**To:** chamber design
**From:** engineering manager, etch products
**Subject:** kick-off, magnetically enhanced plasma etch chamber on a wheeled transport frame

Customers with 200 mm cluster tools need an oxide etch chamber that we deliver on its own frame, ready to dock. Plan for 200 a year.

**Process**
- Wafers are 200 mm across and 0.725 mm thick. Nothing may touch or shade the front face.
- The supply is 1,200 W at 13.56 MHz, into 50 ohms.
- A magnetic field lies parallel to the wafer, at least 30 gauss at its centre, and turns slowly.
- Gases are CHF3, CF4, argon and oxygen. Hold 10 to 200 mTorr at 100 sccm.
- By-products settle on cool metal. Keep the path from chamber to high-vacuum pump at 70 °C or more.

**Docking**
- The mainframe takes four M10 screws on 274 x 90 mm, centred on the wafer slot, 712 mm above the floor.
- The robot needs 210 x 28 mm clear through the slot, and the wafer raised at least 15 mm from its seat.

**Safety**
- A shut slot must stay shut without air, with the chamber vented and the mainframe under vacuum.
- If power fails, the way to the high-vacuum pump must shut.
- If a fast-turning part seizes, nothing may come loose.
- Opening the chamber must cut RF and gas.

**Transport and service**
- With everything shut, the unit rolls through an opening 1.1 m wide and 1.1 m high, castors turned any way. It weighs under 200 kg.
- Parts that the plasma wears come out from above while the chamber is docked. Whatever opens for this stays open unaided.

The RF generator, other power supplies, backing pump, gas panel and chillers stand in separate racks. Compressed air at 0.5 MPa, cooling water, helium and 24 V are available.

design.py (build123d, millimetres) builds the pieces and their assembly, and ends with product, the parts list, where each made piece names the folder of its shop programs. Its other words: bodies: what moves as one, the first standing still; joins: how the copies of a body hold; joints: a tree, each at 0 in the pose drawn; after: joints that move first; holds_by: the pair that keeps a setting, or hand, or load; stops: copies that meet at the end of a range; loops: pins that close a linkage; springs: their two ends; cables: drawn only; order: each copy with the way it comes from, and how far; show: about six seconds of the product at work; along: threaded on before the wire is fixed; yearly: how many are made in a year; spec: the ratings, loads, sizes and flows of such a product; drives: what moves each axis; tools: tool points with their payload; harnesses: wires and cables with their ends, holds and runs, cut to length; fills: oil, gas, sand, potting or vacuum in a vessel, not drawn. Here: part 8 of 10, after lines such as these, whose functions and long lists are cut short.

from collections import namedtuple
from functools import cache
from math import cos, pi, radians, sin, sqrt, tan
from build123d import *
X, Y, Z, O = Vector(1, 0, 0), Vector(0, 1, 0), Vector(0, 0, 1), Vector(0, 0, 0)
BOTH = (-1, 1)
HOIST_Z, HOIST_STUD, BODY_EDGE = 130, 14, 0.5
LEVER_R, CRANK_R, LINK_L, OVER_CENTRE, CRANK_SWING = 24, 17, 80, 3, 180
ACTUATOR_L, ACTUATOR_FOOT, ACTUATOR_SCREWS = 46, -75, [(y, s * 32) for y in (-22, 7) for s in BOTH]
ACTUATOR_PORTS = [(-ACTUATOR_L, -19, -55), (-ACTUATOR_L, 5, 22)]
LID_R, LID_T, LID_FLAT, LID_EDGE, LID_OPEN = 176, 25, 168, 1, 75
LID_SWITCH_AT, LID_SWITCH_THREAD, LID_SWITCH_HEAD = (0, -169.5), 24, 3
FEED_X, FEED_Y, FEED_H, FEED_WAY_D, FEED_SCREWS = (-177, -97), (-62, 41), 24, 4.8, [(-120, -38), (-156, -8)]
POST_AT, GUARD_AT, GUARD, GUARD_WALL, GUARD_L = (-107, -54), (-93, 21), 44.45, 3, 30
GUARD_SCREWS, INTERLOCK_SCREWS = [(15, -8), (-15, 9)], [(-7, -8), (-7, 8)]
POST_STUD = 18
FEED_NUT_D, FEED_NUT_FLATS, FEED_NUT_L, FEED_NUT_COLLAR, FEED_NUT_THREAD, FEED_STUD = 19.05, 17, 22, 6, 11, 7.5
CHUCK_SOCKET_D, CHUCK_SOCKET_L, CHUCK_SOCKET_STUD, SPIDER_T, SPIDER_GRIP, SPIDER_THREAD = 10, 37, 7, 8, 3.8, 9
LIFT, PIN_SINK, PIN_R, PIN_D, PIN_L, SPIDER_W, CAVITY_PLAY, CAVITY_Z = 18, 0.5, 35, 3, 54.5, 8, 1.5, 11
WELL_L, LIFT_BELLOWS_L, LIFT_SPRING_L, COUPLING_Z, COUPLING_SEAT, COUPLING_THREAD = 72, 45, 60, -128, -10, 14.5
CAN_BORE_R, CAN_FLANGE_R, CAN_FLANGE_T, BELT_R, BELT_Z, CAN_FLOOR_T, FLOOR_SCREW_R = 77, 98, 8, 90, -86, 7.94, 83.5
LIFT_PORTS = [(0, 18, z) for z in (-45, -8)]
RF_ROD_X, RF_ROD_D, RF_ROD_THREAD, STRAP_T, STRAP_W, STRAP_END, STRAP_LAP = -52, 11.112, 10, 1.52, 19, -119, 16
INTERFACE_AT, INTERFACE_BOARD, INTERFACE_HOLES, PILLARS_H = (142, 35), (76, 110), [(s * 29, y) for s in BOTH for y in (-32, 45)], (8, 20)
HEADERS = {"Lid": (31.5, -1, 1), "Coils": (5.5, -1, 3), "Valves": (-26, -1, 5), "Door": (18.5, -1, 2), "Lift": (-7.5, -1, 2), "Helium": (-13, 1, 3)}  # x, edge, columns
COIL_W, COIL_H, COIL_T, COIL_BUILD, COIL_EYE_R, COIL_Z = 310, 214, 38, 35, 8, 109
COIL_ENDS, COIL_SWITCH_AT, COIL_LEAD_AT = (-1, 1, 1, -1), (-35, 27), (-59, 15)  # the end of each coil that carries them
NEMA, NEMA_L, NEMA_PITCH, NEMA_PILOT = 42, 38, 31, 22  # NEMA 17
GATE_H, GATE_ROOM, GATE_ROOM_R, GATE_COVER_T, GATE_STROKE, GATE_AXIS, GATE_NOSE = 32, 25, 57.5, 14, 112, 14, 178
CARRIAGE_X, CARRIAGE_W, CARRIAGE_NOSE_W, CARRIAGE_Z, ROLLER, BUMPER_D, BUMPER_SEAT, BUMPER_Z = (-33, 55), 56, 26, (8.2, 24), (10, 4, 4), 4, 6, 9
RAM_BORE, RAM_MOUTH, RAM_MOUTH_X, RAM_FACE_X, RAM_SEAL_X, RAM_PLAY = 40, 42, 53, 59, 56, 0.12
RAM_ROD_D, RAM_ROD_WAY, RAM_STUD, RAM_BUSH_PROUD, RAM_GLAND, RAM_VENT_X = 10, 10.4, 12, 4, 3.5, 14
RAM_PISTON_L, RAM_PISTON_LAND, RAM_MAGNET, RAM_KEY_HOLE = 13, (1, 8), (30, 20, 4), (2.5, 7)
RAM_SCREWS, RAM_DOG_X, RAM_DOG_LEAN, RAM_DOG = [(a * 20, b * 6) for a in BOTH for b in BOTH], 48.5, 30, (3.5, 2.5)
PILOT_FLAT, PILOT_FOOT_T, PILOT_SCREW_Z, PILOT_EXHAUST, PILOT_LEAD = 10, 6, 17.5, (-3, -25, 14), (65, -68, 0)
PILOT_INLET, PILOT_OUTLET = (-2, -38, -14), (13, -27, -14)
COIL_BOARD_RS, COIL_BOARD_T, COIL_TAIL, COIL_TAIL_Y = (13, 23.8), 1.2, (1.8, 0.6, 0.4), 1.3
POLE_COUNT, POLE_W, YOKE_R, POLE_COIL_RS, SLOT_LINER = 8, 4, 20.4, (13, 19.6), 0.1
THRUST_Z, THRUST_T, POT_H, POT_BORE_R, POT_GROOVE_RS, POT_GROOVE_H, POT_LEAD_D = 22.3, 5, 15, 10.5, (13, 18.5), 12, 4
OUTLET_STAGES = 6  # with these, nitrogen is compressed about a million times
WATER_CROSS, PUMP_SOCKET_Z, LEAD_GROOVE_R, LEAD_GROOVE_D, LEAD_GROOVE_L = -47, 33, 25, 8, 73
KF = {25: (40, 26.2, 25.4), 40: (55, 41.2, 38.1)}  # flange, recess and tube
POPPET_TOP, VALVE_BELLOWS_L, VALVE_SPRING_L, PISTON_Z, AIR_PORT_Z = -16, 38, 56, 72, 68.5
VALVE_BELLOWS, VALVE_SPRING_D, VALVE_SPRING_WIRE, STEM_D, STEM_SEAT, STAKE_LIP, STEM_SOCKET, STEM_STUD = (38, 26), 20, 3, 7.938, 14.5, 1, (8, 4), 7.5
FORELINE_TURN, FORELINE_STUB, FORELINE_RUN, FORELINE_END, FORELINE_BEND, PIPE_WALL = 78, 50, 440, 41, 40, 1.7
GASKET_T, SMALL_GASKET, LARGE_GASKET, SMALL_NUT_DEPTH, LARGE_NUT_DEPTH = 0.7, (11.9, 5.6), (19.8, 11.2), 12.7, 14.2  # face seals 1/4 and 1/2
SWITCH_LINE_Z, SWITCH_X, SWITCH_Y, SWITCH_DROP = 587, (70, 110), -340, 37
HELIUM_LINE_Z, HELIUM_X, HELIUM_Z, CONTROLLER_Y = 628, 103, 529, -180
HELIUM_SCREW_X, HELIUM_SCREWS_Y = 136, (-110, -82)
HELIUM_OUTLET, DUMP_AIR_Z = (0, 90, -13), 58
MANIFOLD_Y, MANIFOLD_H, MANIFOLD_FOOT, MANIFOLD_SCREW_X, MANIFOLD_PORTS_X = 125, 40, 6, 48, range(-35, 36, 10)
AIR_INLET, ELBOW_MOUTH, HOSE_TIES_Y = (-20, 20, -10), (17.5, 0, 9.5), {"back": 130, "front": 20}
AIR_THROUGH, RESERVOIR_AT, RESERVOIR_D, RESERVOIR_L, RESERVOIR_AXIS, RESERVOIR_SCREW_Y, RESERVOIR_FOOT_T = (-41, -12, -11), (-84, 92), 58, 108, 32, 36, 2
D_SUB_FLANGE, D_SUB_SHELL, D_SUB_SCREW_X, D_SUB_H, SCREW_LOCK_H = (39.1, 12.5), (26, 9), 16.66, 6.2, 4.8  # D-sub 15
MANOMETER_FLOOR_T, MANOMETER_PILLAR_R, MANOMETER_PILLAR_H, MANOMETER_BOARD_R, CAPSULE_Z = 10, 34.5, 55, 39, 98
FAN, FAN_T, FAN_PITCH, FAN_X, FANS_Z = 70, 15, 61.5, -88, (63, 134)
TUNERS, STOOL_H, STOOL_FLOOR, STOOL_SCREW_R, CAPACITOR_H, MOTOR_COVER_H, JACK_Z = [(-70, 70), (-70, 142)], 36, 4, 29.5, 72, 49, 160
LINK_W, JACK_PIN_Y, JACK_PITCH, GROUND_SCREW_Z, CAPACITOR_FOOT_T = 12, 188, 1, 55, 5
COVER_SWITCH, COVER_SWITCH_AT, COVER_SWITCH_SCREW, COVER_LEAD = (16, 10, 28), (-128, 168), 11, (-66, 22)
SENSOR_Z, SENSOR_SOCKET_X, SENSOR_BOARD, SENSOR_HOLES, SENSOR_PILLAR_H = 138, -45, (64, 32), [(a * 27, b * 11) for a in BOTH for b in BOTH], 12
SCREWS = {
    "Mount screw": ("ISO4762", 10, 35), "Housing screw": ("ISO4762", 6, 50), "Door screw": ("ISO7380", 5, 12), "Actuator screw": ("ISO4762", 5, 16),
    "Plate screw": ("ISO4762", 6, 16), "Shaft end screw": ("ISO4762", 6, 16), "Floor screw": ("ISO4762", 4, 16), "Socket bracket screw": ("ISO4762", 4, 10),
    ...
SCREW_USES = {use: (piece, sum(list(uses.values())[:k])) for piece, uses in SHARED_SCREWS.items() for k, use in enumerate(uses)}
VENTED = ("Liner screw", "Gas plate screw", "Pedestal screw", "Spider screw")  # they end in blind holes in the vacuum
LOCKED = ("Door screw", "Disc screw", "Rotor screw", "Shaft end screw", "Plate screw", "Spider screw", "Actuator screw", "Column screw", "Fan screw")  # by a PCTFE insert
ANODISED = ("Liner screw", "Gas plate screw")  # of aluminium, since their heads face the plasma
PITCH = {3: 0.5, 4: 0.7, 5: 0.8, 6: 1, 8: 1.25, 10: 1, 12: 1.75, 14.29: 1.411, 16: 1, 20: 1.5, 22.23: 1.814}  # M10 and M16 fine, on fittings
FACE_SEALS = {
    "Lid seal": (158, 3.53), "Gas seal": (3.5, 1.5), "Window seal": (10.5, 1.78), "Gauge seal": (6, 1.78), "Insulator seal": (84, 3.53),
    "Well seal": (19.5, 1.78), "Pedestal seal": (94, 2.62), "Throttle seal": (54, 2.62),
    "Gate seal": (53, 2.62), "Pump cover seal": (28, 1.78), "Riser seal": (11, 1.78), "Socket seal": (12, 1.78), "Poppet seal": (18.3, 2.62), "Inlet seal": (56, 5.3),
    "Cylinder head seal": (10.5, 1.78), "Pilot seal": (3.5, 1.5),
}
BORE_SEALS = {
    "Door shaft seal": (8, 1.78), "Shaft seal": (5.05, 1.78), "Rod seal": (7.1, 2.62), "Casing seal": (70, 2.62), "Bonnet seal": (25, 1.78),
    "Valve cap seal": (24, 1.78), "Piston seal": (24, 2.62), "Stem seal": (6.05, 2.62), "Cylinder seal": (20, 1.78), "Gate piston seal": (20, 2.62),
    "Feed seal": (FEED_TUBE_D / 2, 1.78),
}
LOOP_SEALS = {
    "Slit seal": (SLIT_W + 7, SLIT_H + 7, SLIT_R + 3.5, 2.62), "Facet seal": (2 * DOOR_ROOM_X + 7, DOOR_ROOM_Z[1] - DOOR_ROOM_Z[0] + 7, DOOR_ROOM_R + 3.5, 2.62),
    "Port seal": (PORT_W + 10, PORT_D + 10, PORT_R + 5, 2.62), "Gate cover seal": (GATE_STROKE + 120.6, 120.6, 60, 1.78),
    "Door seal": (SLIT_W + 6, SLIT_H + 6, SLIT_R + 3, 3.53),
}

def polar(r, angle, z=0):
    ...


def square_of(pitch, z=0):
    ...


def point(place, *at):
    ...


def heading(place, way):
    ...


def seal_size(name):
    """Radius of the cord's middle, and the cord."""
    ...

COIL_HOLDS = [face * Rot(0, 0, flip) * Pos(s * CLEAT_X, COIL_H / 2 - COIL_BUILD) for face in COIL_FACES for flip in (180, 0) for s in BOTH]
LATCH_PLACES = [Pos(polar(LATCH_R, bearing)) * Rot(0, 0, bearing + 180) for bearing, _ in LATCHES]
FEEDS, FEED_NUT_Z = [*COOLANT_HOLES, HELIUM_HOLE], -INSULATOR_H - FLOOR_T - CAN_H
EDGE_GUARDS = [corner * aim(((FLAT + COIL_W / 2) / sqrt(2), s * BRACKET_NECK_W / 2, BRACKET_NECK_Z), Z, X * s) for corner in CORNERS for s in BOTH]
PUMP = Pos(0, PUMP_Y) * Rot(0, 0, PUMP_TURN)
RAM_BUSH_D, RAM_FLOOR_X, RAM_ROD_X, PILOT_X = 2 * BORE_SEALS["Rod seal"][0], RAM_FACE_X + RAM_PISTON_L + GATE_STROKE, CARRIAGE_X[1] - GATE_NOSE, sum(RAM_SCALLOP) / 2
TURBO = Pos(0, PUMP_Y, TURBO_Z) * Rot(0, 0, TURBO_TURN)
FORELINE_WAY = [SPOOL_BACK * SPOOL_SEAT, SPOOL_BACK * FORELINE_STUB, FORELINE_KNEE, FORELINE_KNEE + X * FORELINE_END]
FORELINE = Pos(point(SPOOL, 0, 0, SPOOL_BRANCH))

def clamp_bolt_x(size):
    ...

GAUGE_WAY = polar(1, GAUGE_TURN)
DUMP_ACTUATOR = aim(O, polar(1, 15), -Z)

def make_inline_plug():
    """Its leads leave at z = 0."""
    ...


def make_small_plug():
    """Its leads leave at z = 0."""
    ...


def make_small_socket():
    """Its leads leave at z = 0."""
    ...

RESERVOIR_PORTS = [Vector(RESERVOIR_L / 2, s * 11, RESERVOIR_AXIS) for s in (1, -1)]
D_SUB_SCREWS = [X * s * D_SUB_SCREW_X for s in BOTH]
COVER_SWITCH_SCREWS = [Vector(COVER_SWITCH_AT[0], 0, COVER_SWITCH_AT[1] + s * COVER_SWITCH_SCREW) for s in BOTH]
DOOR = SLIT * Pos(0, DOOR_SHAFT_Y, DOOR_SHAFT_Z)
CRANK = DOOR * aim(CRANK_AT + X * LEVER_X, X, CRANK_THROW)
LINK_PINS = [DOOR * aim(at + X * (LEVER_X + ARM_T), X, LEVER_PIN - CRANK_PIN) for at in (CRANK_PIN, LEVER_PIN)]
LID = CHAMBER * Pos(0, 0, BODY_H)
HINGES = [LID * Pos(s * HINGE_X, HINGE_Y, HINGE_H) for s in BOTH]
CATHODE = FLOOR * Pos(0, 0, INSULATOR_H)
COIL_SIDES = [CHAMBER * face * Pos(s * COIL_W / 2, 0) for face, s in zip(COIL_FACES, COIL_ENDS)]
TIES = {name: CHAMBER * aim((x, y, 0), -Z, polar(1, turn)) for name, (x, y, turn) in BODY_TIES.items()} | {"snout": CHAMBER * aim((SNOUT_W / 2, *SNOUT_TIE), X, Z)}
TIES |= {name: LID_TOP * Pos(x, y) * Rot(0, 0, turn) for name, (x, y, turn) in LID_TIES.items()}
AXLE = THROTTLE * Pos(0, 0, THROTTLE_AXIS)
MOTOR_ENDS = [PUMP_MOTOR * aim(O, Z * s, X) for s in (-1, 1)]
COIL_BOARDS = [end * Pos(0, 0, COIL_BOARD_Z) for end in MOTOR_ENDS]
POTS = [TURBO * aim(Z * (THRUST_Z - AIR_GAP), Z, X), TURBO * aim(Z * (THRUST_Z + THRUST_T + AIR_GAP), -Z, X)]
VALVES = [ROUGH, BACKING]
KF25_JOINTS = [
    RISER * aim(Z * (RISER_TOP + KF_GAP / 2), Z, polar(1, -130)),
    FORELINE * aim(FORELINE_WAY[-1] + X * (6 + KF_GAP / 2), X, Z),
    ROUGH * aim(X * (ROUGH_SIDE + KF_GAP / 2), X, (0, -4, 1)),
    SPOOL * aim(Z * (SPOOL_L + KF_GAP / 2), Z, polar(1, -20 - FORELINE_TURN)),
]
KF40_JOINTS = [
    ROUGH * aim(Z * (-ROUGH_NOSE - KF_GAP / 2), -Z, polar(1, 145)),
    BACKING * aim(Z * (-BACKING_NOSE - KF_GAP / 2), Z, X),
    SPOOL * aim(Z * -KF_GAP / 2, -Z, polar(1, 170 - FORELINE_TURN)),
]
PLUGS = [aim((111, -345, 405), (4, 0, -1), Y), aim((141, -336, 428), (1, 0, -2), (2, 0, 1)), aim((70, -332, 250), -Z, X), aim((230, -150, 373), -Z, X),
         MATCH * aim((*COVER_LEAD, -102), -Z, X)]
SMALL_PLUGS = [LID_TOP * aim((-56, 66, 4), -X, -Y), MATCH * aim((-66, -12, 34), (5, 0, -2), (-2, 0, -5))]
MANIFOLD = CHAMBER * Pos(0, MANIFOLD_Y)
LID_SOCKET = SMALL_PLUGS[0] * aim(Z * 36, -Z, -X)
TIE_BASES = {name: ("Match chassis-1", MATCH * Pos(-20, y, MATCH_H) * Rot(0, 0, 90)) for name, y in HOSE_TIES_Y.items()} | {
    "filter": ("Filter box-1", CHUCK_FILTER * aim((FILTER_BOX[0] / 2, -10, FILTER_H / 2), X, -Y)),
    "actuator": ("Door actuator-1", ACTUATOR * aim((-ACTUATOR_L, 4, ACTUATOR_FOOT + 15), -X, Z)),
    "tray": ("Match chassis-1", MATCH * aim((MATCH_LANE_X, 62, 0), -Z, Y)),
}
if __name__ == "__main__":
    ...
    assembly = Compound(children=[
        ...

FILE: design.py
        *[place * make_inline_plug() for place in PLUGS],  # Inline plug
        *[place * make_small_plug() for place in SMALL_PLUGS],  # Small plug
        LID_SOCKET * make_small_socket(),  # Small socket-1
    ])


# The product

CREAM, BLACK, STAINLESS = "#d9d3bd paint", "#17191c paint", "stainless steel"
HARD_ANODISED, BLACK_ANODISED, GREY_ANODISED = (f"{colour} anodised aluminium" for colour in ("#8b8d88", "#17191c", "#55575b"))
CHROMATED = "#a39f84 aluminium"  # a trivalent conversion coat, which conducts the RF
AHEAD, ASIDE, OUTLET = heading(PUMP, X), heading(PUMP, Y), heading(TURBO, X)


def made(material, finish, *names, **more):
    return {name: {"folder": name.lower().replace(" ", "_").replace("-", "_"), "material": material, "finish": finish, **more} for name in names}


def bought(what, finish, grams, *threads, **more):
    return {"bought": what, "finish": finish, "grams": grams, **({"threads": sum(threads, [])} if threads else {}), **more}


def female(d, places, way, length, male=False, pitch=None):
    return [{"male": male, "d": d, "pitch": pitch or PITCH[d], "from": Vector(at), "to": Vector(at) + way * length} for at in places]


def male(d, at, way, length, pitch=None):
    return female(d, [at], way, length, True, pitch)


def seal_piece(name):
    material = "rubber FFKM" if name in ("Lid seal", "Gas seal", "Window seal", "Gauge seal", "Insulator seal", "Slit seal", "Door seal", "Port seal") else "rubber FKM"
    if name in LOOP_SEALS:
        length, width, _, cord = LOOP_SEALS[name]
        return {"bought": f"O-ring of cord {cord} for a groove {length:g} x {width:g}" + ", 60 Shore A" * (name == "Door seal"), "material": material, "finish": "black rubber"}
    r, cord = seal_size(name)
    return {"bought": f"ORING {round(2 * r - cord, 1):g}x{cord}", "material": material}


def each(name, numbers=1):
    """Copies of a piece: the first so many, or those listed."""
    piece, before = SCREW_USES.get(name, (name, 0))
    return [f"{piece}-{before + k}" for k in (range(1, numbers + 1) if isinstance(numbers, int) else numbers)]


def ones(*names):
    return [each(name)[0] for name in names]


def put(copies, way=None, travel=0, *further):
    """One step; further moves follow the first on the way out."""
    step = {"put": [copies] if isinstance(copies, str) else copies}
    if further:
        return step | {"path": [way * travel, *further]}
    return step | ({"from": way, "travel": travel} if travel else {})


def lead(copy, place, at, out, by="lead"):
    return {"on": copy, "by": by, "at": point(place, *at), "out": heading(place, out)}


def free_plug(copy, place, by="Mini-Fit 2x3"):
    """Hangs on its wires until the chamber is docked."""
    return lead(copy, place, O, -Z, by) | {"drawn": copy}


def dressed(*via):
    return {"via": list(via), "dressed": True}


def tie(copy, place, d):
    """Holds a bundle of a size on a tie mount."""
    return {"tie": copy, "at": point(place, 0, 0, 5.2 + d / 2), "along": heading(place, X)}


def ties(d, *names):
    return {name: tie(f"Tie mount-{list(TIES).index(name) + 1}", TIES[name], d) for name in names}


def stuck_ties(d, *names):
    return {name: tie(f"Tie base-{list(TIE_BASES).index(name) + 1}", TIE_BASES[name][1], d) for name in names}


def header(name):
    return {"board": "Interface board-1", "ref": f"J{list(HEADERS).index(name) + 2}", "out": Y * -HEADERS[name][1], "keyed": "by label"}


def header_cable(name, end, via, holds=None, amps=0.1, **more):
    """From a unit to its header on the interface board."""
    cores = [[net, str(k), str(k), colour, amps] for k, (net, colour) in enumerate(zip(HEADER_NETS[name], CORE_COLOURS), 1)]
    return {"name": f"{name} cable", "ends": {"unit": end, "board": header(name)}, "holds": holds or {}, "runs": [["unit", *via, "board"]],
            "cables": [{"kind": f"{len(cores)}x0.14 black cable", "from": "unit", "to": "board", "cores": cores}], **more}


def coil_runs(k, length, fork):
    """The leads of a coil and of its thermostat drop past the shroud's bracket."""
    below = point(COIL_SIDES[k - 1], 0, -COIL_Z - 4, COIL_LEAD_AT[1])
    return [[f"coil {k}", length, below, fork], [f"heat {k}", length + 15, below, fork]]


def air_hose(name, port, fitting, via, holds=None):
    """From an outlet of the pilot manifold to a fitting."""
    return {"name": name, "ends": {"pilot": lead("Pilot manifold-1", MANIFOLD, (MANIFOLD_PORTS_X[port], 0, -MANIFOLD_H), -Z, "fitting"), "drive": lead(*fitting, "fitting")},
            "holds": holds or {}, "runs": [["pilot", *via, "drive"]], "cables": [{"kind": "black PU hose 4x2.5", "d": 4, "from": "pilot", "to": "drive"}]}


def link_hose(name, copies, places, via):
    """From one push-in elbow to another."""
    return {"name": name, "ends": {end: lead(copy, place, ELBOW_MOUTH, X, "fitting") for end, copy, place in zip(("in", "out"), copies, places)},
            "runs": [["in", *via, "out"]], "cables": [{"kind": "black PU hose 4x2.5", "d": 4, "from": "in", "to": "out"}]}


def foreline_tie(run):
    way = polar(1, FORELINE_TURN)
    return {"tie": "Foreline-1", "at": point(FORELINE, FORELINE_WAY[1]) + way * run - Z * (KF[25][2] / 2 + 2.5), "along": way}


def group(name, *steps):
    return {"group": name, "steps": list(steps)}


def clamp_steps(size, k, *further):
    way = heading((KF25_JOINTS if size == 25 else KF40_JOINTS)[k - 1], Y)
    return [put(f"KF{size} clamp-{k}", way, 36, *further), put(f"KF{size} clamp jaw-{k}", -way, 32), put(f"Wing nut-{k if size == 25 else k + len(KF25_JOINTS)}", -way, 16)]


WINDINGS = {"Axial bearing": ("Axial coil", 1), "Radial bearing": ("Radial coil", POLE_COUNT), "Sensor ring": ("Sensor coil", POLE_COUNT)}


def coils_of(core, k):
    coil, count = WINDINGS[core]
    return each(coil, k * count)[-count:]


def wound_group(core, k):
    winding = put(coils_of(core, k), heading(POTS[k - 1], Z), POT_H) if core == "Axial bearing" else put(coils_of(core, k)) | {"in_place": "wound"}
    return group(f"{core} {k}", put(f"{core}-{k}"), winding)


def radial_steps(k, travel):
    """A bearing and its sensor ring are soldered to their board, and go into the column from below."""
    out = heading(MOTOR_ENDS[k - 1], Z)
    return [wound_group("Radial bearing", k), wound_group("Sensor ring", k),
            group(f"radial unit {k}", put(f"@Radial bearing {k}"), put(f"Coil board-{k}", out, 10), put(f"@Sensor ring {k}", out, 10)), put(f"@radial unit {k}", -Z, travel)]


def valve_group(k, name):
    up, side = heading(VALVES[k - 1], Z), heading(VALVES[k - 1], X)
    four = range(4 * k - 3, 4 * k + 1)
    return [
        group(f"{name} insert", put(f"Valve poppet-{k}"), put(f"Valve stem-{k}", up, 10), put(f"Valve spring-{k}", up, 100), put(f"Valve bellows-{k}", up, 100),
              put(f"Valve bonnet-{k}", up, 70),
              put(f"Stem seal-{k}", up, 40), put(f"Stem bush-{k}", up, 40),
              put(f"Poppet seal-{k}", -up, 10), put(f"Bonnet seal-{k}", -up, 60), put(f"Valve cap seal-{k}", up, 30), put(f"Valve piston-{k}", up, 20), put(f"Piston seal-{k}", up, 15)),
        group(name, put(f"{name} body-1"), put(f"{name} port-1", side, 20), put(f"@{name} insert", up, 70), put(each("Bonnet screw", four), up, 65),
              put(f"Valve cap-{k}", up, 40), put(each("Valve cap screw", four), up, 50), put(f"Air elbow-{k}", -side, 15)),
    ]


KF_PAIRS = {
    25: [("Weld flange-1", "KF25 blank-1"), ("Weld flange-2", "KF25 blank-2"), ("Roughing valve port-1", "Metal hose-1"), ("Weld flange-3", "Metal hose-1")],
    40: [("Riser branch-1", "Roughing valve body-1"), ("Exhaust flange-1", "Backing valve body-1"), ("Backing valve port-1", "Foreline spool-1")],
}
WELDED_LINES = [
    ones("Riser foot", "Riser tube", "Weld flange"), ones("Riser tube", "Riser branch"), ones("Gauge flange", "Gauge tube", "Gauge gland"),
    ones("Riser tube", "Switch feed tube", "Weld elbow", "Line union", "Weld tribow", "Switch link tube") + ["Weld elbow-2", "Switch gland-2"], ones("Weld tribow", "Switch gland"),
    ["Riser tube-1", "Dump tube-1", "Weld elbow-3", "Helium tube-1", "Dump valve-1", "Dump link tube-1", "Line gland-3"], ["Weld flange-3", "Foreline spool-1", "Foreline-1", "Weld flange-2"],
    ones("Roughing valve body", "Roughing valve port"), ones("Backing valve body", "Backing valve port"), ones("Pump base", "Exhaust flange"), ones("Pump casing", "Inlet flange"),
    ones("Lift well", "Lift guide", "Lift bellows"),
    ones("Lift collar", "Lift shaft"), ["Line gland-1", "Helium feed pipe-1", "Line gland-2"],
    ones("Manometer gland", "Manometer tube", "Capsule base", "Diaphragm", "Capsule ring", "Capsule cover", "Getter"), ones("Capsule baffle", "Capsule base"),
    *[[f"Electrode pin-{k}", f"Feedthrough-{k}"] for k in (1, 2)],
    *[[f"Valve {a}-{k}", f"Valve {b}-{k}"] for k in (1, 2) for a, b in (("bonnet", "bellows"), ("poppet", "stem"))],
]
ROTOR_DISCS = each("Outlet rotor disc", OUTLET_STAGES) + ones("Rotor disc", "Inlet rotor disc")
STATOR_HALVES = each("Outlet stator half", 2 * OUTLET_STAGES) + each("Stator half", 2) + each("Inlet stator half", 2)
STATOR_SPACERS = each("Outlet stator spacer", OUTLET_STAGES) + each("Stator spacer", 2)
THREADED_FIRST, OWN_SHELL = {"fitted_in_place": True}, {"keyed": "by shell, pins and key"}
LEAD_RUN_X = -LEAD_GROOVE_R - 1.5
COIL_BOARD_NETS = {"radial": ["Y_PLUS", "X_PLUS", "Y_MINUS", "X_MINUS", "COMMON"], "sensor": ["CARRIER_A", "SENSE_Y", "CARRIER_B", "SENSE_X"]}
COIL_LEADS = {  # the end, the level at which it leaves, its nets, and where they join the bundle
    **{f"{end} {k}": ({"board": f"Coil board-{k}", "ref": f"J{j}", "out": -OUTLET}, board * Pos(0, 0, z), nets, hold)
       for j, ((end, nets), z) in enumerate(zip(COIL_BOARD_NETS.items(), (-0.5, COIL_BOARD_T + 0.5)), 1)
       for k, (board, hold) in enumerate(zip(COIL_BOARDS, ("deck", "column")), 1)},
    **{f"axial {k}": (lead(f"Axial coil-{k}", level, X * -POT_GROOVE_RS[1], -X, "solder") | {"pitch": 0.7}, level, ["START", "END"], "fork")
       for k, level in enumerate((pot * Pos(0, 0, -POT_GROOVE_H / 2) for pot in POTS), 1)},
}
BEARING_WIRES = [(f"{name.upper()} {net}" + f">{net}" * ("board" in end), f"{name}.{pin}") for name, (end, _, nets, _) in COIL_LEADS.items() for pin, net in enumerate(nets, 1)]
CAPSULE_HEATER_NETS = {"+15V": 0.33, "HEATER": 0.33, "CAPSULE_TEMP": 0.002, "GND": 0.002}  # amps
VALVE_NETS, HELIUM_NETS = [f"VALVE{k}" for k in range(1, 9)], ["HE_PLUS", "HE_MINUS", "HE_COMMON", "HE_SET", "HE_PRESSURE", "HE_FLOW"]
SENSOR_NETS = ["+5V", "RF_VOLTS", "RF_AMPS", "RF_LEAD", "RF_LAG", "GND"]  # volts less amps steers the load capacitor, lead less lag the tune capacitor
CORE_COLOURS = "white brown blue yellow grey pink red black violet orange".split()
HEADER_NETS = {"Lid": ["COILS_OK", "LID_OK"], "Coils": ["+24V", "COILS_OK", None, None, "MAGNET_ENABLE", "MAGNET_RETURN"], "Valves": [*VALVE_NETS, "GND", "GND"],
               "Door": ["+24V", "DOOR_SHUT", "+24V", "DOOR_OPEN"], "Lift": ["+24V", "LIFT_DOWN", "+24V", "LIFT_UP"], "Helium": HELIUM_NETS}
VALVE_NAMES, TUNER_NAMES, LATCH_NAMES = ("roughing valve", "backing valve"), ("tune", "load"), ("left latch", "right latch")

product = {
    "name": "Magnetically enhanced plasma etch chamber, 200 mm, on its transport frame",
    "yearly": 200,
    "pieces": {
        **made("mild steel S235", CREAM, "Post", "Post foot", "Post cap", "Side rail", "Cross rail", "Upright", "Mount plate", "Foreline stay"),
        **made("aluminium 6061-T6", HARD_ANODISED, "Body", "Upper liner", "Lower liner", "Cathode liner", "Liner post", "Slit housing", "Slit door", "Gas plate", "Pedestal", "Pump stack",
               "Throttle body", "Cylinder head"),  # the lands that carry RF or earth are masked
        **made("aluminium 6061-T6", "#aaa79b anodised aluminium", "Lid"),
        **made("aluminium 6061-T6", "aluminium", "Lid latch", "Switch guard", "Earth block", "Bottom housing", "Channel cover", "Filter box", "Actuator plate", "Heater box",
               "Toggle plate", "Socket box", "Cylinder cap", "Pump base", "Exhaust flange", "Pump cover", "Motor column", "Thrust spacer", "Stator half", "Inlet stator half",
               "Outlet stator half", "Stator spacer", "Outlet stator spacer"),
        **made("aluminium 6061-T6", BLACK_ANODISED, "Window clamp", "Motor mount", "Valve cap"),
        **made("aluminium 6061-T6", "#c4c6c8 anodised aluminium", "Gate cylinder"),
        **made("aluminium 6063-T6", GREY_ANODISED, "Heat sink"),
        **made("aluminium 6063-T6", "aluminium", "Coil cleat"),
        **made("aluminium 7075-T6", GREY_ANODISED, "Feed post", threads=male(8, O, -Z, POST_STUD)),
        **made("aluminium 6061-T6", "aluminium", "Valve piston", threads=female(6, [O], Z, 8)),
        **made("aluminium 6061-T6", "aluminium", "Gate piston", threads=female(8, [O], Z, RAM_PISTON_L)),
        **made("aluminium 6061-T6", HARD_ANODISED, "Gate"),
        **made("aluminium 6061-T6", HARD_ANODISED, "Gate carriage", threads=female(8, [(CARRIAGE_X[1], 0, GATE_AXIS)], -X, RAM_STUD + 3)),
        **made("stainless steel 316L", STAINLESS, "Gate rod", threads=male(8, X * RAM_ROD_X, -X, RAM_STUD) + male(8, X * RAM_FACE_X, X, RAM_STUD)),
        **made("aluminium 7075-T6", "aluminium", "Rotor hub", "Rotor disc", "Inlet rotor disc", "Outlet rotor disc"),
        **made("aluminium 5052-H32", BLACK, "Shroud front", "Shroud back", "Shroud rim", "Shroud cap", "Front panel", "Shroud bracket", "Motor cover", "Helium bracket"),
        **made("aluminium 6061-T6", BLACK, "Panel stud"),
        **made("aluminium 5052-H32", CHROMATED, "Match chassis", "Match front", "Match back", "Match cover"),
        **made("aluminium 5052-H32", "aluminium", "Filter lid", "Interface cover", "Socket bracket", "Toggle guard"),
        **made("stainless steel 316L", STAINLESS, "Lift spider", "Lift well", "Lift guide", "Lift collar", "Lift bellows", "Throttle shaft", "Throttle disc", "Riser foot", "Riser tube", "Riser branch",
               "Weld flange", "Valve bellows",
               "Foreline spool", "Foreline", "Gauge flange", "Gauge tube", "Switch feed tube", "Switch link tube", "Dump tube", "Helium tube",
               "Dump link tube", "Helium feed pipe", "Gas nozzle"),
        **made("stainless steel 316L", STAINLESS, "Lift shaft", threads=male(8, Z * (COUPLING_Z + 5), -Z, 12)),
        **made("stainless steel 304L", STAINLESS, "Gate body", "Gate cover", "Gate link", "Pump casing", "Inlet flange", "Roughing valve body", "Roughing valve port", "Backing valve body",
               "Backing valve port",
               "Valve bonnet", "Valve poppet"),
        **made("stainless steel 304L", STAINLESS, "Valve stem", threads=male(6, Z * PISTON_Z, Z, STEM_STUD)),
        **made("stainless steel 420", STAINLESS, "Pump shaft", "Thrust disc", "Gate axle"),
        **made("stainless steel 17-4PH", STAINLESS, "Door shaft", "Eccentric pin", "Gate roller"),
        **made("stainless steel 303", STAINLESS, "Door lever", "Door crank"),
        **made("phosphor bronze", "bronze", "Door link"),
        **made("stainless spring steel 302", STAINLESS, "Lift spring", "Valve spring", "Gate spring", "Nozzle spring"),
        **made("PEEK", "#b9a88a plastic", "Bush", "Door bush", "Throttle bush", "Stem bush", "Rod bush", "Screw insulator", "Screw cap", "Gate bumper"),
        **made("PEEK", "#b9a88a plastic", "Lift coupling", threads=female(8, [Z * 5], -Z, COUPLING_THREAD)),
        **made("PEEK", "#b9a88a plastic", "Capacitor stool"),
        **made("PVDF", "white plastic", "Feed block", threads=female(8, [(*POST_AT, FEED_H)], -Z, POST_STUD + 2)),
        **made("acetal (POM)", "#f3f0d8 plastic", "Feed cheek"),
        **made("G10 laminate", "black plastic", "Heater box pad"),
        **made("ceramic Al2O3", "#f1ede2 plastic", "Insulator", "Lift pin", "Pin sleeve"),
        **made("quartz glass", "clear", "Window", "Cathode sleeve", "Edge ring"),
        **made("polyimide film", "#b8691e plastic", "Chuck", "Chuck film", "Chuck rim", "Chuck inlay"),
        **made("copper ETP", "copper", "Chuck electrode"),
        **made("copper winding", "copper", "Magnet coil", "Axial coil", "Radial coil", "Sensor coil"),
        **made("electrical steel M270-35A", "steel", "Radial bearing", "Sensor ring"),
        **made("electrical steel NO20", "steel", "Journal"),
        **made("stainless steel 430", STAINLESS, "Axial bearing"),
        **made("copper ETP", "silver", "RF strap", "Input strap", "Ground strap", "Chuck pin", "Inductor", "Inductor foot", "Output terminal"),
        **made("copper ETP", "silver", "RF rod", threads=male(8, O, Z, 12)),
        **made("PEEK", "#b9a88a plastic", "Feed tube"),
        **made("stainless steel 316L", STAINLESS, "Feed nut", threads=female(10, [Z * FEED_NUT_L], -Z, FEED_NUT_THREAD) + male(16, O, -Z, FEED_STUD)),
        **made("aluminium 6061-T6", "aluminium", "Cathode base", threads=female(8, [X * RF_ROD_X], Z, 15)),
        **made("aluminium 6061-T6", "aluminium", "Housing floor", threads=female(16, FEEDS, Z, CAN_FLOOR_T)),
        **made("foam", "#9c4a35 plastic", "Cleat pad"),
        **made("G10 laminate", "#9aa36f plastic", "Coil rest"),
        **made("FR4", "#1d6b3a plastic", "Filter board", "Interface board", "Sensor board", "Coil board", "Manometer board"),
        **made("aluminium 5052-H32", BLACK, "Manometer can"),
        **made("aluminium 6061-T6", BLACK_ANODISED, "Manometer floor"),
        **made("stainless steel 316L", STAINLESS, "Manometer tube"),
        **made("nickel alloy 625", "nickel", "Capsule base", "Capsule baffle", "Diaphragm", "Capsule ring", "Capsule cover"),
        **made("nickel alloy Kovar", "nickel", "Centre electrode", "Ring electrode", "Electrode pin", "Capsule earth pin"),
        **made("ceramic Al2O3", "#f1ede2 plastic", "Electrode disc"),
        **made("copper OFHC", "copper", "Pinch-off tube", set=True),
        **{SCREW_USES.get(name, [name])[0]:
           {"bought": f"{standard} M{thread}x{length}" + " vented" * (name in VENTED) + " self-locking" * (name in LOCKED),
            "finish": "blackened steel" if name == "Manometer screw" else STAINLESS}
           | ({"material": "aluminium 6061-T6", "finish": HARD_ANODISED} if name in ANODISED else {})
           for name, (standard, thread, length) in SCREWS.items()},
        **{name: seal_piece(name) for name in FACE_SEALS | BORE_SEALS | LOOP_SEALS},
        **{name: {"bought": what, "finish": STAINLESS} for name, what in {
            "Latch pin": "ISO2338 4x10", "Liner pin": "ISO2338 2x8", "Dowel": "ISO2338 5x26", "Lever pin": "ISO2338 6x28", "Set screw M5x5": "ISO4026 M5x5",
            "Collar set screw": "ISO4026 M4x12", "Crank pin": "ISO2338 8x28", "Gate pin": "ISO2338 4x14",
            "Crank journal": "ISO2338 10x16", "Cathode washer": "ISO7089 M6", "Earth nut": "ISO4032 M5"}.items()},
        "Large washer": bought("large washer 18 x 6.4 x 1.6", STAINLESS, 3),
        "Disc spring": bought("two nested disc springs 12.5 x 6.2 x 0.7, 1300 N at 1.5 high", STAINLESS, 1),  # they follow the PEEK as it creeps; drawn as one ring
        "Chuck socket": bought("high-voltage socket 5 kV for a pin of 1.5, PEEK body, stud M8", "#b9a88a plastic", 5, male(8, O, Z, CHUCK_SOCKET_STUD)),
        "Helium capillary": bought("ground alumina capillary rod 6.06 x 60, 19 bores of 0.9", "#f1ede2 plastic", 4, material="ceramic Al2O3"),
        "Hoist ring": bought("swivel hoist ring M8, 300 kg", STAINLESS, 90, male(8, O, -Z, HOIST_STUD)),  # its swivel is drawn rigid
        "Lid switch": bought("plunger interlock switch M8, forced opening at 0.5 of lift, 24 V 1 A", "nickel", 8, male(8, O, -Z, LID_SWITCH_THREAD)),
        "Toggle bush": bought("PTFE-lined steel bush 10 x 12 x 6", "zinc steel", 1.5),
        "Gate bush": bought("PTFE-lined bronze bush 4 x 5.5 x 3, lead-free", "bronze", 0.3),
        "Pinion key": bought("parallel key 3 x 3 x 10, round ends", "steel", 0.7),
        "Toggle spacer": bought("spacer 12 x 6.4 x 30", STAINLESS, 19),
        "Hinge leaf screw": bought("shoulder screw 8 x 8, M6", STAINLESS, 10, male(6, O, -Z, 10)),
        "Wave washer": bought("wave spring washer 13 x 8.4 x 0.2, 20 N at 2 high", STAINLESS, 0.15, flexible=True),
        "Board spacer": bought("spacer 6 x 3.2 x 6", "brass", 1, material="brass C360"),
        **{name: bought(f"hexagon pillar M3 x {h}, male and female", "nickel", h / 5, male(3, O, -Z, 6), female(3, [Z * h], -Z, 7))
           for name, h in zip(("Board pillar", "Cover pillar", "Sensor pillar", "Manometer pillar"), (*PILLARS_H, SENSOR_PILLAR_H, MANOMETER_PILLAR_H))},
        "Chuck jack": bought("SHV jack 5 kV, bulkhead M10x1", "nickel", 12, male(10, O, -Z, 4)),
        "Coil thermostat": bought("bimetal thermostat with leads, opens at 75 C, 24 V 1 A", "black plastic", 3),
        "Edge guard": bought("silicone U profile 9 x 7 for sheet of 3, 24 long", "black rubber", 1.3, material="silicone"),
        "Panel nut": bought("self-clinching nut M4", STAINLESS, 0.65, female(4, [Z * -0.9], Z, 2.9)),
        "Magnet socket": bought("keyed circular flange socket, mouth 19, 7 pins, 13 A", "brass", 20),
        "Earth stud": bought("earth stud M5 with hexagon", "brass", 6, male(5, O, -Z, 8), male(5, Z * 5, Z, 10), material="brass C360"),
        "Earth lock washer": bought("toothed lock washer 5.3", STAINLESS, 0.3),
        "Heater earth lock washer": bought("toothed lock washer 4.3", STAINLESS, 0.2),
        "Tie mount": bought("cable tie mount with stud M4", "white plastic", 1, male(4, O, -Z, 7), material="PA6"),
        "Tie base": bought("self-adhesive cable tie base 19 x 19", "white plastic", 1, material="PA6"),
        "Small socket": bought("inline socket housing, 2 pins, 4.2 pitch", "white plastic", 2),
        "Channel plug": {"bought": "ISO4026 M8x8", "finish": STAINLESS},
        "Quick coupling": bought("quick coupling nipple with shut-off, O-seal stud M10x1", STAINLESS, 22, male(10, O, -Z, 9)),
        "Pump socket": bought("hermetic flange socket, 26 pins, with cable plug", STAINLESS, 60),
        "Cover switch": bought("plunger interlock switch 24 V 1 A", "black plastic", 8, female(3, COVER_SWITCH_SCREWS, -Y, COVER_SWITCH[1])),
        "RF jack": bought("N jack, bulkhead M12x1", "nickel", 35, male(12, O, -Z, 6, JACK_PITCH)),
        "Inline plug": bought("inline plug housing, 6 pins, 4.2 pitch", "#b5301f plastic", 5),
        "Small plug": bought("inline plug housing, 2 pins, 4.2 pitch", "white plastic", 2),
        "Match socket": bought("M12 panel socket, 12 pins", "nickel", 14, male(12, O, -Z, 10, JACK_PITCH)),
        "Sensor socket": bought("M12 panel socket, 8 pins, for a screened cable", "nickel", 14, male(12, O, -Z, 10, JACK_PITCH)),
        "Grommet": bought("grommet for a hole of 12", "black rubber", 1, material="rubber EPDM"),
        "Pilot manifold": bought("manifold of eight solenoid valves 3/2, 24 V 0.4 W each", "#c9ccd0 plastic", 320, female(5, [AIR_INLET], -Y, 6), female(5, [AIR_THROUGH], X, 6)),
        "Air reservoir": bought("air reservoir 0.25 l, 1 MPa, with foot and inlet check valve, ports M5", STAINLESS, 260, female(5, RESERVOIR_PORTS, -X, 6)),
        "Push fitting": bought("push-in fitting M5 for tube 4", "nickel", 3, male(5, O, -Z, 4)),
        "Lift restrictor": bought("push-in fitting M5 for tube 4, with orifice 0.2", "nickel", 3, male(5, O, -Z, 4)),  # so that the pins don't throw the wafer
        "Feed plug": bought("sealing screw plug M6 x 7", STAINLESS, 1.3, male(6, O, -Z, 7)),
        "Throttle bearing outer": {"bought": "BEARING 6800"},
        "Throttle bearing inner": {"bought": "BEARING 6800"},
        "Touchdown bearing": {"bought": "BEARING 6801"},  # class P4, clearance C4, dry, with ceramic balls; both rings as one
        "Wafer": bought("silicon wafer 200 x 0.725", "#555a66 plastic", 53, prop=True),
        "Castor stem": bought("swivel castor 75, stem M12, 100 kg", "zinc steel", 120, male(12, O, Z, 16)),
        "Castor fork": bought("swivel castor 75, stem M12, 100 kg", "zinc steel", 210),

        "Castor wheel": bought("swivel castor 75, stem M12, 100 kg", "black plastic", 140),
        "Fibre port": bought("fibre collimator SMA, M8", STAINLESS, 7, male(8, O, -Z, 8)),
        "Gas inlet": bought("face seal 1/4 male connector with O-seal stud M10x1", STAINLESS, 30, male(10, O, -Z, 9), male(14.29, Z * 8, Z, 10.9), material="stainless steel 316L"),
        "Gas inlet cap": bought("face seal 1/4 cap", STAINLESS, 35, female(14.29, [O], Z, SMALL_NUT_DEPTH)),
        "Face seal gasket": bought("face seal gasket 1/4", "nickel", 0.5, material="nickel alloy 200"),
        "Manometer gasket": bought("face seal gasket 1/2", "nickel", 1.3, material="nickel alloy 200"),
        "Door actuator": bought("rack-and-pinion rotary air cylinder, 180 degrees, 5 N m at 0.5 MPa, speed needles, reed switches", "aluminium", 620,
                                female(5, ACTUATOR_PORTS, X, 6), female(5, [(0, y, z) for y, z in ACTUATOR_SCREWS], -X, 12)),
        "Door pinion": bought("rack-and-pinion rotary air cylinder, 180 degrees, 5 N m at 0.5 MPa, speed needles, reed switches", STAINLESS, 40),
        "Hinge foot": bought("torque hinge 8 N m, stop at 75 degrees", STAINLESS, 70),
        "Hinge leaf": bought("torque hinge 8 N m, stop at 75 degrees", STAINLESS, 70),
        "Latch screw": bought("shoulder screw 8 x 35, M6", STAINLESS, 20, male(6, O, -Z, 10)),
        "Lid interlock": bought("tilt interlock switch 24 V 1 A", "#7d1f24 plastic", 12, female(3, [(x, y, 0) for x, y in INTERLOCK_SCREWS], -Z, 7)),
        "RF gasket": bought("spiral RF gasket 1.6, ring of 324", STAINLESS, 3, material="stainless spring steel 301"),
        "Housing RF gasket": bought("spiral RF gasket 1.6, ring of 167", STAINLESS, 1.5, material="stainless spring steel 301"),
        "Lid sensor": bought("stud thermostat M6, opens at 90 C, 24 V", "black plastic", 40, male(6, O, -Z, 10)),
        "Lift cylinder": bought("compact air cylinder, bore 20, stroke 20, reed switches", "aluminium", 130, female(5, LIFT_PORTS, -Y, 5)),
        "Lift piston": bought("compact air cylinder, bore 20, stroke 20, reed switches", STAINLESS, 50),
        "Stepper": bought("stepper motor NEMA 17 with encoder, 24 V 1.2 A, 0.4 N m", "black plastic", 230, female(3, square_of(NEMA_PITCH), -Z, 5)),
        "Stepper rotor": bought("stepper motor NEMA 17 with encoder, 24 V 1.2 A, 0.4 N m", STAINLESS, 60),
        "Shaft coupling": bought("insulating clamp coupling 5 x 6", "aluminium", 10),  # its two clamp screws are left off
        "Stack heater": bought("cartridge heater 6.35 x 76, 208 V 100 W", STAINLESS, 12),
        "Thermostat": bought("stud thermostat M4, 80 C, with thermal cut-out and potted PTFE leads, 250 V 10 A", "#8a4a42 plastic", 6, male(4, O, -Z, 7)),
        "Heater socket": bought("keyed circular flange socket, mouth 24, 3 pins with leading earth, 250 V", "brass", 20),
        "Cylinder set screw": bought("set screw with dog point M5 x 6", STAINLESS, 0.6, male(5, O, Z, 6 - RAM_DOG[1])),
        "Piston magnet": bought("ring magnet NdFeB 30 x 20 x 4, axially magnetised, 120 C", "nickel", 12),
        "Limit switch": bought("magnetic proximity sensor with reed contact, 24 V 0.5 A", "black plastic", 30),
        "Pilot valve": bought("solenoid pilot valve 5/2, spring return, 24 V 2 W", "aluminium", 60, female(5, [PILOT_EXHAUST], -Z, 5), female(5, [PILOT_INLET, PILOT_OUTLET], Z, 5)),
        "Pilot coil": bought("solenoid pilot valve 5/2, spring return, 24 V 2 W", "black plastic", 80),
        "Silencer": bought("sintered silencer M5 with throttle needle", "brass", 6, male(5, O, -Z, 4)),
        "Inlet ring": bought("ISO100 centring ring with screen", STAINLESS, 70),
        "Pump motor stator": bought("frameless brushless motor 48 x 32, 48 V 300 W, 48000 rpm", "copper", 300),
        "Pump motor magnet": bought("frameless brushless motor 48 x 32, 48 V 300 W, 48000 rpm", STAINLESS, 33),
        "Water fitting": bought("push-on hose fitting 3/8 with O-seal stem M10x1", STAINLESS, 85, male(10, O, -Z, 9)),
        "Hose collar": bought("push-on hose fitting 3/8 with O-seal stem M10x1", "yellow plastic", 1),
        "Water hose": bought("push-on water hose 3/8", "black rubber", 45, material="rubber NBR"),
        "KF25 blank": bought("KF25 blank flange", STAINLESS, 35),
        "KF25 ring": bought("KF25 centring ring with FKM O-ring", "black rubber", 8),
        "KF40 ring": bought("KF40 centring ring with FKM O-ring", "black rubber", 13),
        "KF25 clamp": bought("KF25 hinged clamp", "aluminium", 28, male(5, (clamp_bolt_x(25), 0, 0), -Y, 23)),  # the hinges and swing bolts of the clamps are drawn rigid
        "KF25 clamp jaw": bought("KF25 hinged clamp", "aluminium", 22),
        "KF40 clamp": bought("KF40 hinged clamp", "aluminium", 38, male(5, (clamp_bolt_x(40), 0, 0), -Y, 23)),
        "KF40 clamp jaw": bought("KF40 hinged clamp", "aluminium", 32),
        "Wing nut": bought("clamp wing nut M5", STAINLESS, 7, female(5, [O], Z, 9)),
        "Air elbow": bought("air elbow M5 for tube 4", "brass", 12, male(5, O, -Z, 5)),
        "Metal hose": bought("corrugated metal hose KF25 x 370", STAINLESS, 190),
        "Pipe saddle": bought("two-hole pipe clip 25.4", STAINLESS, 17),
        "Gauge gland": bought("face seal 1/4 male, socket weld 3/8", STAINLESS, 22, male(14.29, O, Z, 10.9), material="stainless steel 316L"),
        "Gauge valve": bought("air-operated bellows angle valve, face seals 1/4 and 1/2", STAINLESS, 300, male(22.23, Z * 32, Z, 15.2), female(14.29, [GAUGE_WAY * 29], -GAUGE_WAY, SMALL_NUT_DEPTH),
                              female(5, [(4, -18, -25)], Y, 5)),
        "Gauge valve cap": bought("air-operated bellows angle valve, face seals 1/4 and 1/2", "brass", 30),
        "Push elbow": bought("push-in elbow M5 for tube 4", "black plastic", 4, male(5, O, -Z, 4)),
        "Manometer nut": bought("face seal 1/2 female nut", STAINLESS, 55, female(22.23, [O], Z, LARGE_NUT_DEPTH), material="stainless steel 316"),
        "Manometer gland": bought("face seal 1/2 gland with butt-weld end", STAINLESS, 20, material="stainless steel 316L"),
        "Feedthrough": bought("ceramic feedthrough 5, in a Kovar sleeve, with a tube for wire 1", "nickel", 0.7),
        "Getter": bought("getter pill in a weld-in cup 12 x 8", "nickel", 4, material="nickel alloy 625"),
        "Wave spring": bought("wave spring washer 53 x 48 x 0.55, six waves, Inconel X-750, 120 N at 2 high", "nickel", 1.8, flexible=True),  # the vented diaphragm pushes with 76
        "Capsule heater": bought("silicone band heater 57 x 16, 15 V 5 W, with thermistor 10k and thermal fuse", "#9c4a35 plastic", 6),
        "Manometer socket": bought("D-sub 15 board connector, straight pins, inserts M3", "nickel", 8, female(3, D_SUB_SCREWS, -Z, D_SUB_H)),
        "Screw lock": bought("D-sub screw lock M3", "nickel", 0.9, male(3, O, -Z, 6), female(3, [Z * SCREW_LOCK_H], -Z, 4.2)),
        "Plug shell": bought("D-sub 15 plug with side-entry hood", "nickel", 9),
        "Manometer plug": bought("D-sub 15 plug with side-entry hood", "#2a2c31 plastic", 16),
        "Weld elbow": bought("socket-weld elbow 1/4", STAINLESS, 10, material="stainless steel 316L"),
        "Weld tribow": bought("socket-weld tribow 1/4", STAINLESS, 10, material="stainless steel 316L"),
        "Line union": bought("face seal union 1/4 with weld ends", STAINLESS, 65, material="stainless steel 316L"),
        "Switch gland": bought("face seal 1/4 male with long weld end", STAINLESS, 26, male(14.29, Z * (SWITCH_DROP - 3), Z, 10.9), material="stainless steel 316L"),
        "Pressure switch": bought("vacuum switch 24 V 1 A, face seal 1/4 female", STAINLESS, 80, female(14.29, [O], Z, SMALL_NUT_DEPTH)),
        "Pressure switch cap": bought("vacuum switch 24 V 1 A, face seal 1/4 female", "#cdb98d plastic", 8),
        "Dump valve": bought("air-operated diaphragm valve 1/4, socket weld, normally shut", "aluminium", 210,
                             female(5, [point(DUMP_ACTUATOR, 0, 15, DUMP_AIR_Z)], heading(DUMP_ACTUATOR, -Y), 6), material="stainless steel 316L"),
        "Helium controller": bought("helium pressure controller with flow meter, 20 Torr, 15 V 0.2 A", "#1d2b28 paint", 480,
            female(4, [(14, y - CONTROLLER_Y, 0) for y in HELIUM_SCREWS_Y], -X, 9),
                                    female(10, [HELIUM_OUTLET], Z, 10), male(14.29, Y * 14, -Y, 10.9)),
        "Line gland": bought("face seal 1/4 female nut on a socket-weld gland", STAINLESS, 38, female(14.29, [O], Z, SMALL_NUT_DEPTH), material="stainless steel 316L"),
        "Fan frame": bought("fan 70 x 15 with hub motor, 24 V 2 W", "black plastic", 35, female(4, square_of(FAN_PITCH), -Z, FAN_T)),
        "Fan rotor": bought("fan 70 x 15 with hub motor, 24 V 2 W", "black plastic", 20),
        "Fan guard": bought("wire fan guard 70", "chrome", 12),
        "Capacitor": bought("variable vacuum capacitor 1000 pF 3 kV, 10 turns", "copper", 480, female(6, [Z * CAPACITOR_H], -Z, 8), female(4, [Y * STOOL_SCREW_R], Z, CAPACITOR_FOOT_T)),
        "Capacitor spindle": bought("variable vacuum capacitor 1000 pF 3 kV, 10 turns", STAINLESS, 25),
    },
    "bodies": {
        "frame": ones("Body"),
        "lid": ones("Lid", "RF gasket", "Gas plate", "Feed block", "Feed plug", "Feed post", "Switch guard", "Lid interlock", "Earth block", "Earth block screw", "Lid sensor", "Small plug",
                    "Small socket") + each("Gas plate screw", 8)
        + ones("Lid switch") + each("Gas seal", 3) + each("Tie mount", (6, 7, 8)) + each("Hinge leaf screw", 4) + each("Wave washer", 4) + [copy
            for name in ("Hinge leaf", "Feed block screw", "Feed cheek", "Cheek screw", "Guard screw", "Interlock screw") for copy in each(name, 2)],
        **{name: [f"Lid latch-{k}"] for k, name in enumerate(LATCH_NAMES, 1)},
        "slit door": ones("Slit door", "Door shaft", "Door lever", "Lever pin", "Shaft end screw", "Large washer", "Door seal", "Eccentric pin") + each("Eccentric set screw", 2)
        + each("Door screw", 6) + each("Door shaft seal", 2),
        "door crank": ones("Door crank", "Door pinion", "Pinion key", "Crank set screw", "Crank pin", "Crank journal"),
        "door link": ones("Door link"),
        "lift": ones("Lift shaft", "Lift collar", "Lift spider", "Spider screw", "Lift coupling", "Lift piston", "Wafer") + each("Lift pin", 4),
        "throttle": ones("Throttle shaft", "Throttle disc", "Throttle bearing inner", "Shaft coupling", "Stepper rotor") + ["Shaft seal-1"] + each("Disc screw", 2),
        "gate": ones("Gate carriage", "Gate rod", "Gate piston", "Gate piston seal", "Piston magnet") + each("Gate bush", range(9, 13)),
        "gate plate": ones("Gate", "Gate seal", "Gate bumper") + each("Gate pin", 4),
        **{f"gate link {k}": [f"Gate link-{k}", *each("Gate bush", (2 * k - 1, 2 * k))] for k in range(1, 5)},
        **{f"gate axle {k}": [f"Gate axle-{k}", *each("Gate roller", (2 * k - 1, 2 * k))] for k in (1, 2)},
        "pump rotor": ones("Pump shaft", "Thrust disc", "Pump motor magnet", "Rotor hub", "Rotor screw") + each("Journal", 2) + ROTOR_DISCS,
        **{name: [f"{piece}-{k}" for piece in ("Valve poppet", "Valve stem", "Poppet seal", "Valve piston", "Piston seal")] for k, name in enumerate(VALVE_NAMES, 1)},
        **{name: [f"Stepper rotor-{k + 1}", f"Shaft coupling-{k + 1}", f"Capacitor spindle-{k}"] for k, name in enumerate(TUNER_NAMES, 1)},
        **{f"fan {k}": [f"Fan rotor-{k}"] for k in (1, 2)},
        **{f"swivel {k}": [f"Castor fork-{k}"] for k in range(1, 5)},
        **{f"wheel {k}": [f"Castor wheel-{k}"] for k in range(1, 5)},
    },
    "joins": [
        *[[f"Post-{k}", f"{piece}-{k}", "weld"] for k in range(1, 5) for piece in ("Post foot", "Post cap")],  # MIG
        *[[f"Side rail-{rail + side}", f"Post-{post + side}", "weld"] for side in (0, 2) for rail in (1, 2) for post in (1, 2)],
        *[[f"Cross rail-{rail}", other, "weld"] for rail in (1, 2) for other in ("Post-1", "Post-3", "Upright-1", "Upright-2")],
        *[["Mount plate-1", upright, "weld"] for upright in each("Upright", 2)],
        ["Foreline stay-1", "Upright-2", "weld"],
        ["Pipe saddle-1", "Foreline-1", "clamp"],
        *[[a, b, "weld"] for line in WELDED_LINES for a, b in zip(line, line[1:])],  # TIG, but the bellows and the manometer's capsule by laser
        *[[f"KF{size} {half}-{k}", flange, "clamp"] for size, pairs in KF_PAIRS.items() for k, pair in enumerate(pairs, 1) for flange in pair for half in ("clamp", "clamp jaw")],
        *[[bush, "Slit housing-1", "press"] for bush in each("Door bush", 2)],
        *[[f"Stem bush-{k}", f"Valve bonnet-{k}", "press"] for k in (1, 2)],
        *[[bush, "Lift guide-1", "press"] for bush in each("Bush", 2)],
        *[[seat, bush, "stake"] for seat, bush in zip(["Lift guide-1", *each("Valve bonnet", 2)], ["Bush-2", *each("Stem bush", 2)])],
        *[[bush, "Cylinder head-1", "press"] for bush in each("Rod bush", 2)],
        *[[pin, "Body-1", "press"] for pin in each("Latch pin", 2) + each("Dowel", 2)],
        *[[pin, "Cathode base-1", "press"] for pin in each("Dowel", (3, 4))],
        *[[peg, "Front panel-1", "weld"] for peg in each("Panel stud", 4)],  # stud-welded
        *[[f"Panel stud-{k}", f"Grommet-{k}", "snap"] for k in range(1, 5)],
        *[[pin, "Door crank-1", "glue"] for pin in ones("Crank pin", "Crank journal")],  # retaining compound
        *[[f"Toggle bush-{k}", plate, "press"] for k, plate in enumerate(ones("Actuator plate", "Toggle plate", "Toggle plate"), 1)],
        *[["Lever pin-1", other, "press"] for other in ones("Door lever", "Door shaft")],
        *[[f"Coil thermostat-{k}", f"Magnet coil-{k}", "glue"] for k in range(1, 5)],
        *[[guard, f"Shroud bracket-{k // 2 + 1}", "glue"] for k, guard in enumerate(each("Edge guard", len(EDGE_GUARDS)))],  # silicone adhesive
        *[[pad, f"Magnet coil-{k // 4 + 1}", "glue"] for k, pad in enumerate(each("Cleat pad", len(COIL_HOLDS)))],  # self-adhesive
        *[[f"Tie base-{k}", on, "glue"] for k, (on, _) in enumerate(TIE_BASES.values(), 1)],
        *[[pin, "Lift spider-1", "glue"] for pin in each("Lift pin", 4)],
        *[[other, "Rotor hub-1", "press"] for other in [*ROTOR_DISCS, "Pump shaft-1"]],  # shrunk on
        *[[f"Touchdown bearing-{k}", seat, "press"] for k, seat in enumerate(ones("Pump cover", "Motor column"), 1)],
        *[[f"Shaft coupling-{k}", shaft, "clamp"] for k, driven in enumerate(["Throttle shaft-1", *each("Capacitor spindle", 2)], 1) for shaft in (driven, f"Stepper rotor-{k}")],
        *[[f"Water hose-{k}", f"Water fitting-{k}", "press"] for k in (1, 2)],  # pushed over barbs
        ["Liner pin-1", "Lower liner-1", "press"],
        *[[nut, f"Shroud bracket-{k}", "press"] for k in range(1, 5) for nut in each("Panel nut", range(k, 13, 4))],
        ["Panel nut-13", "Ground strap-1", "press"],
        *[[nut, "Match chassis-1", "press"] for nut in each("Panel nut", (18, 19))],
        *[[nut, "Motor cover-1", "press"] for nut in each("Panel nut", range(14, 18))],
        ["Input strap-1", "RF jack-1", "solder"],
        *[["Inductor-1", end, "solder"] for end in ones("Inductor foot", "Output terminal")],
        ["Channel cover-1", "Cathode base-1", "braze"],
        *[[f"Screw cap-{k}", f"Screw insulator-{k}", "press"] for k in range(1, 7)],
        ["Helium capillary-1", "Feed tube-3", "press"],
        ["Lift coupling-1", "Lift piston-1", "rests"],  # the spring keeps it on the rod's end
        ["Pin sleeve-1", "Pedestal-1", "glue"],
        ["Chuck pin-1", "Pin sleeve-1", "glue"],
        ["Small socket-1", "Small plug-1", "snap"],
        ["Throttle bush-1", "Throttle body-1", "press"],
        ["Throttle bearing inner-1", "Throttle shaft-1", "press"],
        ["Thrust disc-1", "Pump shaft-1", "press"],
        *[[pin, "Gate-1", "press"] for pin in each("Gate pin", 4) + ones("Gate bumper")],
        *[[f"Gate roller-{k}", f"Gate axle-{(k + 1) // 2}", "press"] for k in range(1, 5)],
        *[[f"Gate bush-{k}", f"Gate link-{(k + 1) // 2}" if k <= 8 else "Gate carriage-1", "press"] for k in range(1, 13)],
        ["Pump motor magnet-1", "Pump shaft-1", "glue"],
        *[[journal, "Pump shaft-1", "press"] for journal in each("Journal", 2)],
        *[[stator, "Motor column-1", "glue"] for stator in ones("Pump motor stator") + each("Radial bearing", 2) + each("Sensor ring", 2)],
        *[[coil, f"{core}-{k}", "glue"] for core in WINDINGS for k in (1, 2) for coil in coils_of(core, k)],  # impregnated together
        *[[coil, f"Coil board-{k}", "solder"] for core in ("Radial bearing", "Sensor ring") for k in (1, 2) for coil in coils_of(core, k)],
        *[[foil, other, "braze"] for k, foil in enumerate(ones("Centre electrode", "Ring electrode"), 1) for other in ("Electrode disc-1", f"Electrode pin-{k}")],
        *[[piece, "Capsule cover-1", "braze"] for piece in each("Feedthrough", 2) + ones("Capsule earth pin", "Pinch-off tube")],
        *[[piece, "Manometer board-1", "solder"] for piece in each("Electrode pin", 2) + ones("Capsule earth pin", "Manometer socket")],
        *[["Capsule heater-1", wall, "glue"] for wall in ones("Capsule base", "Capsule ring")],  # self-adhesive
        ["Piston magnet-1", "Gate piston-1", "glue"],
        *[[plug, host, "glue"] for plug, host in zip(each("Channel plug", 8), ["Body-1"] * 7 + ["Pump base-1"])],  # thread sealant
        *[[*ones(*pair), "glue"] for pair in (("Gate rod", "Gate piston"), ("Crank set screw", "Door crank"))],  # thread locker, as in the next two lines
        *[[f"Valve stem-{k}", f"Valve piston-{k}", "glue"] for k in (1, 2)],
        *[[f"Castor stem-{k}", f"Post foot-{k}", "glue"] for k in range(1, 5)],
        ["Chuck pin-1", "Chuck electrode-1", "solder"],
        ["Chuck film-1", "Pedestal-1", "glue"],
        *[[layer, film, "glue"] for layer in ones("Chuck electrode", "Chuck rim", "Chuck inlay") for film in ones("Chuck film", "Chuck")],
        ["Heat sink-1", "Stepper-1", "glue"],
        *[["Wafer-1", pin, "rests"] for pin in each("Lift pin", 4)],
        *[[*ones(*pair), "snap"] for pair in (("Lid seal", "Body"), ("Gas seal", "Lid"), ("Door seal", "Slit door"), ("Gate seal", "Gate"))],  # pressed into their dovetails
        *[[f"Poppet seal-{k}", f"Valve poppet-{k}", "snap"] for k in (1, 2)],
        ["RF gasket-1", "Lid-1", "glue"],  # in dabs
        ["Inlet seal-1", "Inlet ring-1", "press"],  # stretched over it
        ["Upper liner-1", "Body-1", "rests"],
        ["Nozzle spring-1", "Body-1", "rests"],
        ["Gas nozzle-1", "Nozzle spring-1", "rests"],  # it rises 4.5 as the lid opens
        ["Cathode liner-1", "Lower liner-1", "rests"],
        ["Edge ring-1", "Pedestal-1", "rests"],
        ["Cathode sleeve-1", "Insulator-1", "rests"],
    ],
    "joints": [
        {"name": "lid", "type": "hinge", "on": "frame", "moves": "lid", "at": HINGES[0].position, "axis": -X, "range": [0, LID_OPEN], "after": dict.fromkeys(LATCH_NAMES, 90),
         "holds_by": ["Hinge foot-1", "Hinge leaf-1"]},
        *[{"name": name, "type": "hinge", "on": "frame", "moves": name, "at": (LID * place).position, "axis": Z * -s, "range": [0, 90],
           "holds_by": [f"Wave washer-{k + 4}", f"Lid latch-{k}"]} for k, (name, place, s) in enumerate(zip(LATCH_NAMES, LATCH_PLACES, BOTH), 1)],
        {"name": "slit door", "type": "hinge", "on": "frame", "moves": "slit door", "at": DOOR.position, "axis": -X},
        {"name": "door crank", "type": "hinge", "on": "frame", "moves": "door crank", "at": CRANK.position, "axis": X, "range": [0, CRANK_SWING]},
        {"name": "door link", "type": "hinge", "on": "door crank", "moves": "door link", "at": LINK_PINS[0].position, "axis": X},
        # At 0 the pins touch the wafer; the spring draws them 0.5 further, to the stop, which leaves it on the chuck
        {"name": "lift", "type": "slide", "on": "frame", "moves": "lift", "at": CATHODE.position, "axis": Z, "range": [0, LIFT]},
        {"name": "throttle", "type": "hinge", "on": "frame", "moves": "throttle", "at": AXLE.position, "axis": AHEAD, "range": [0, 90]},
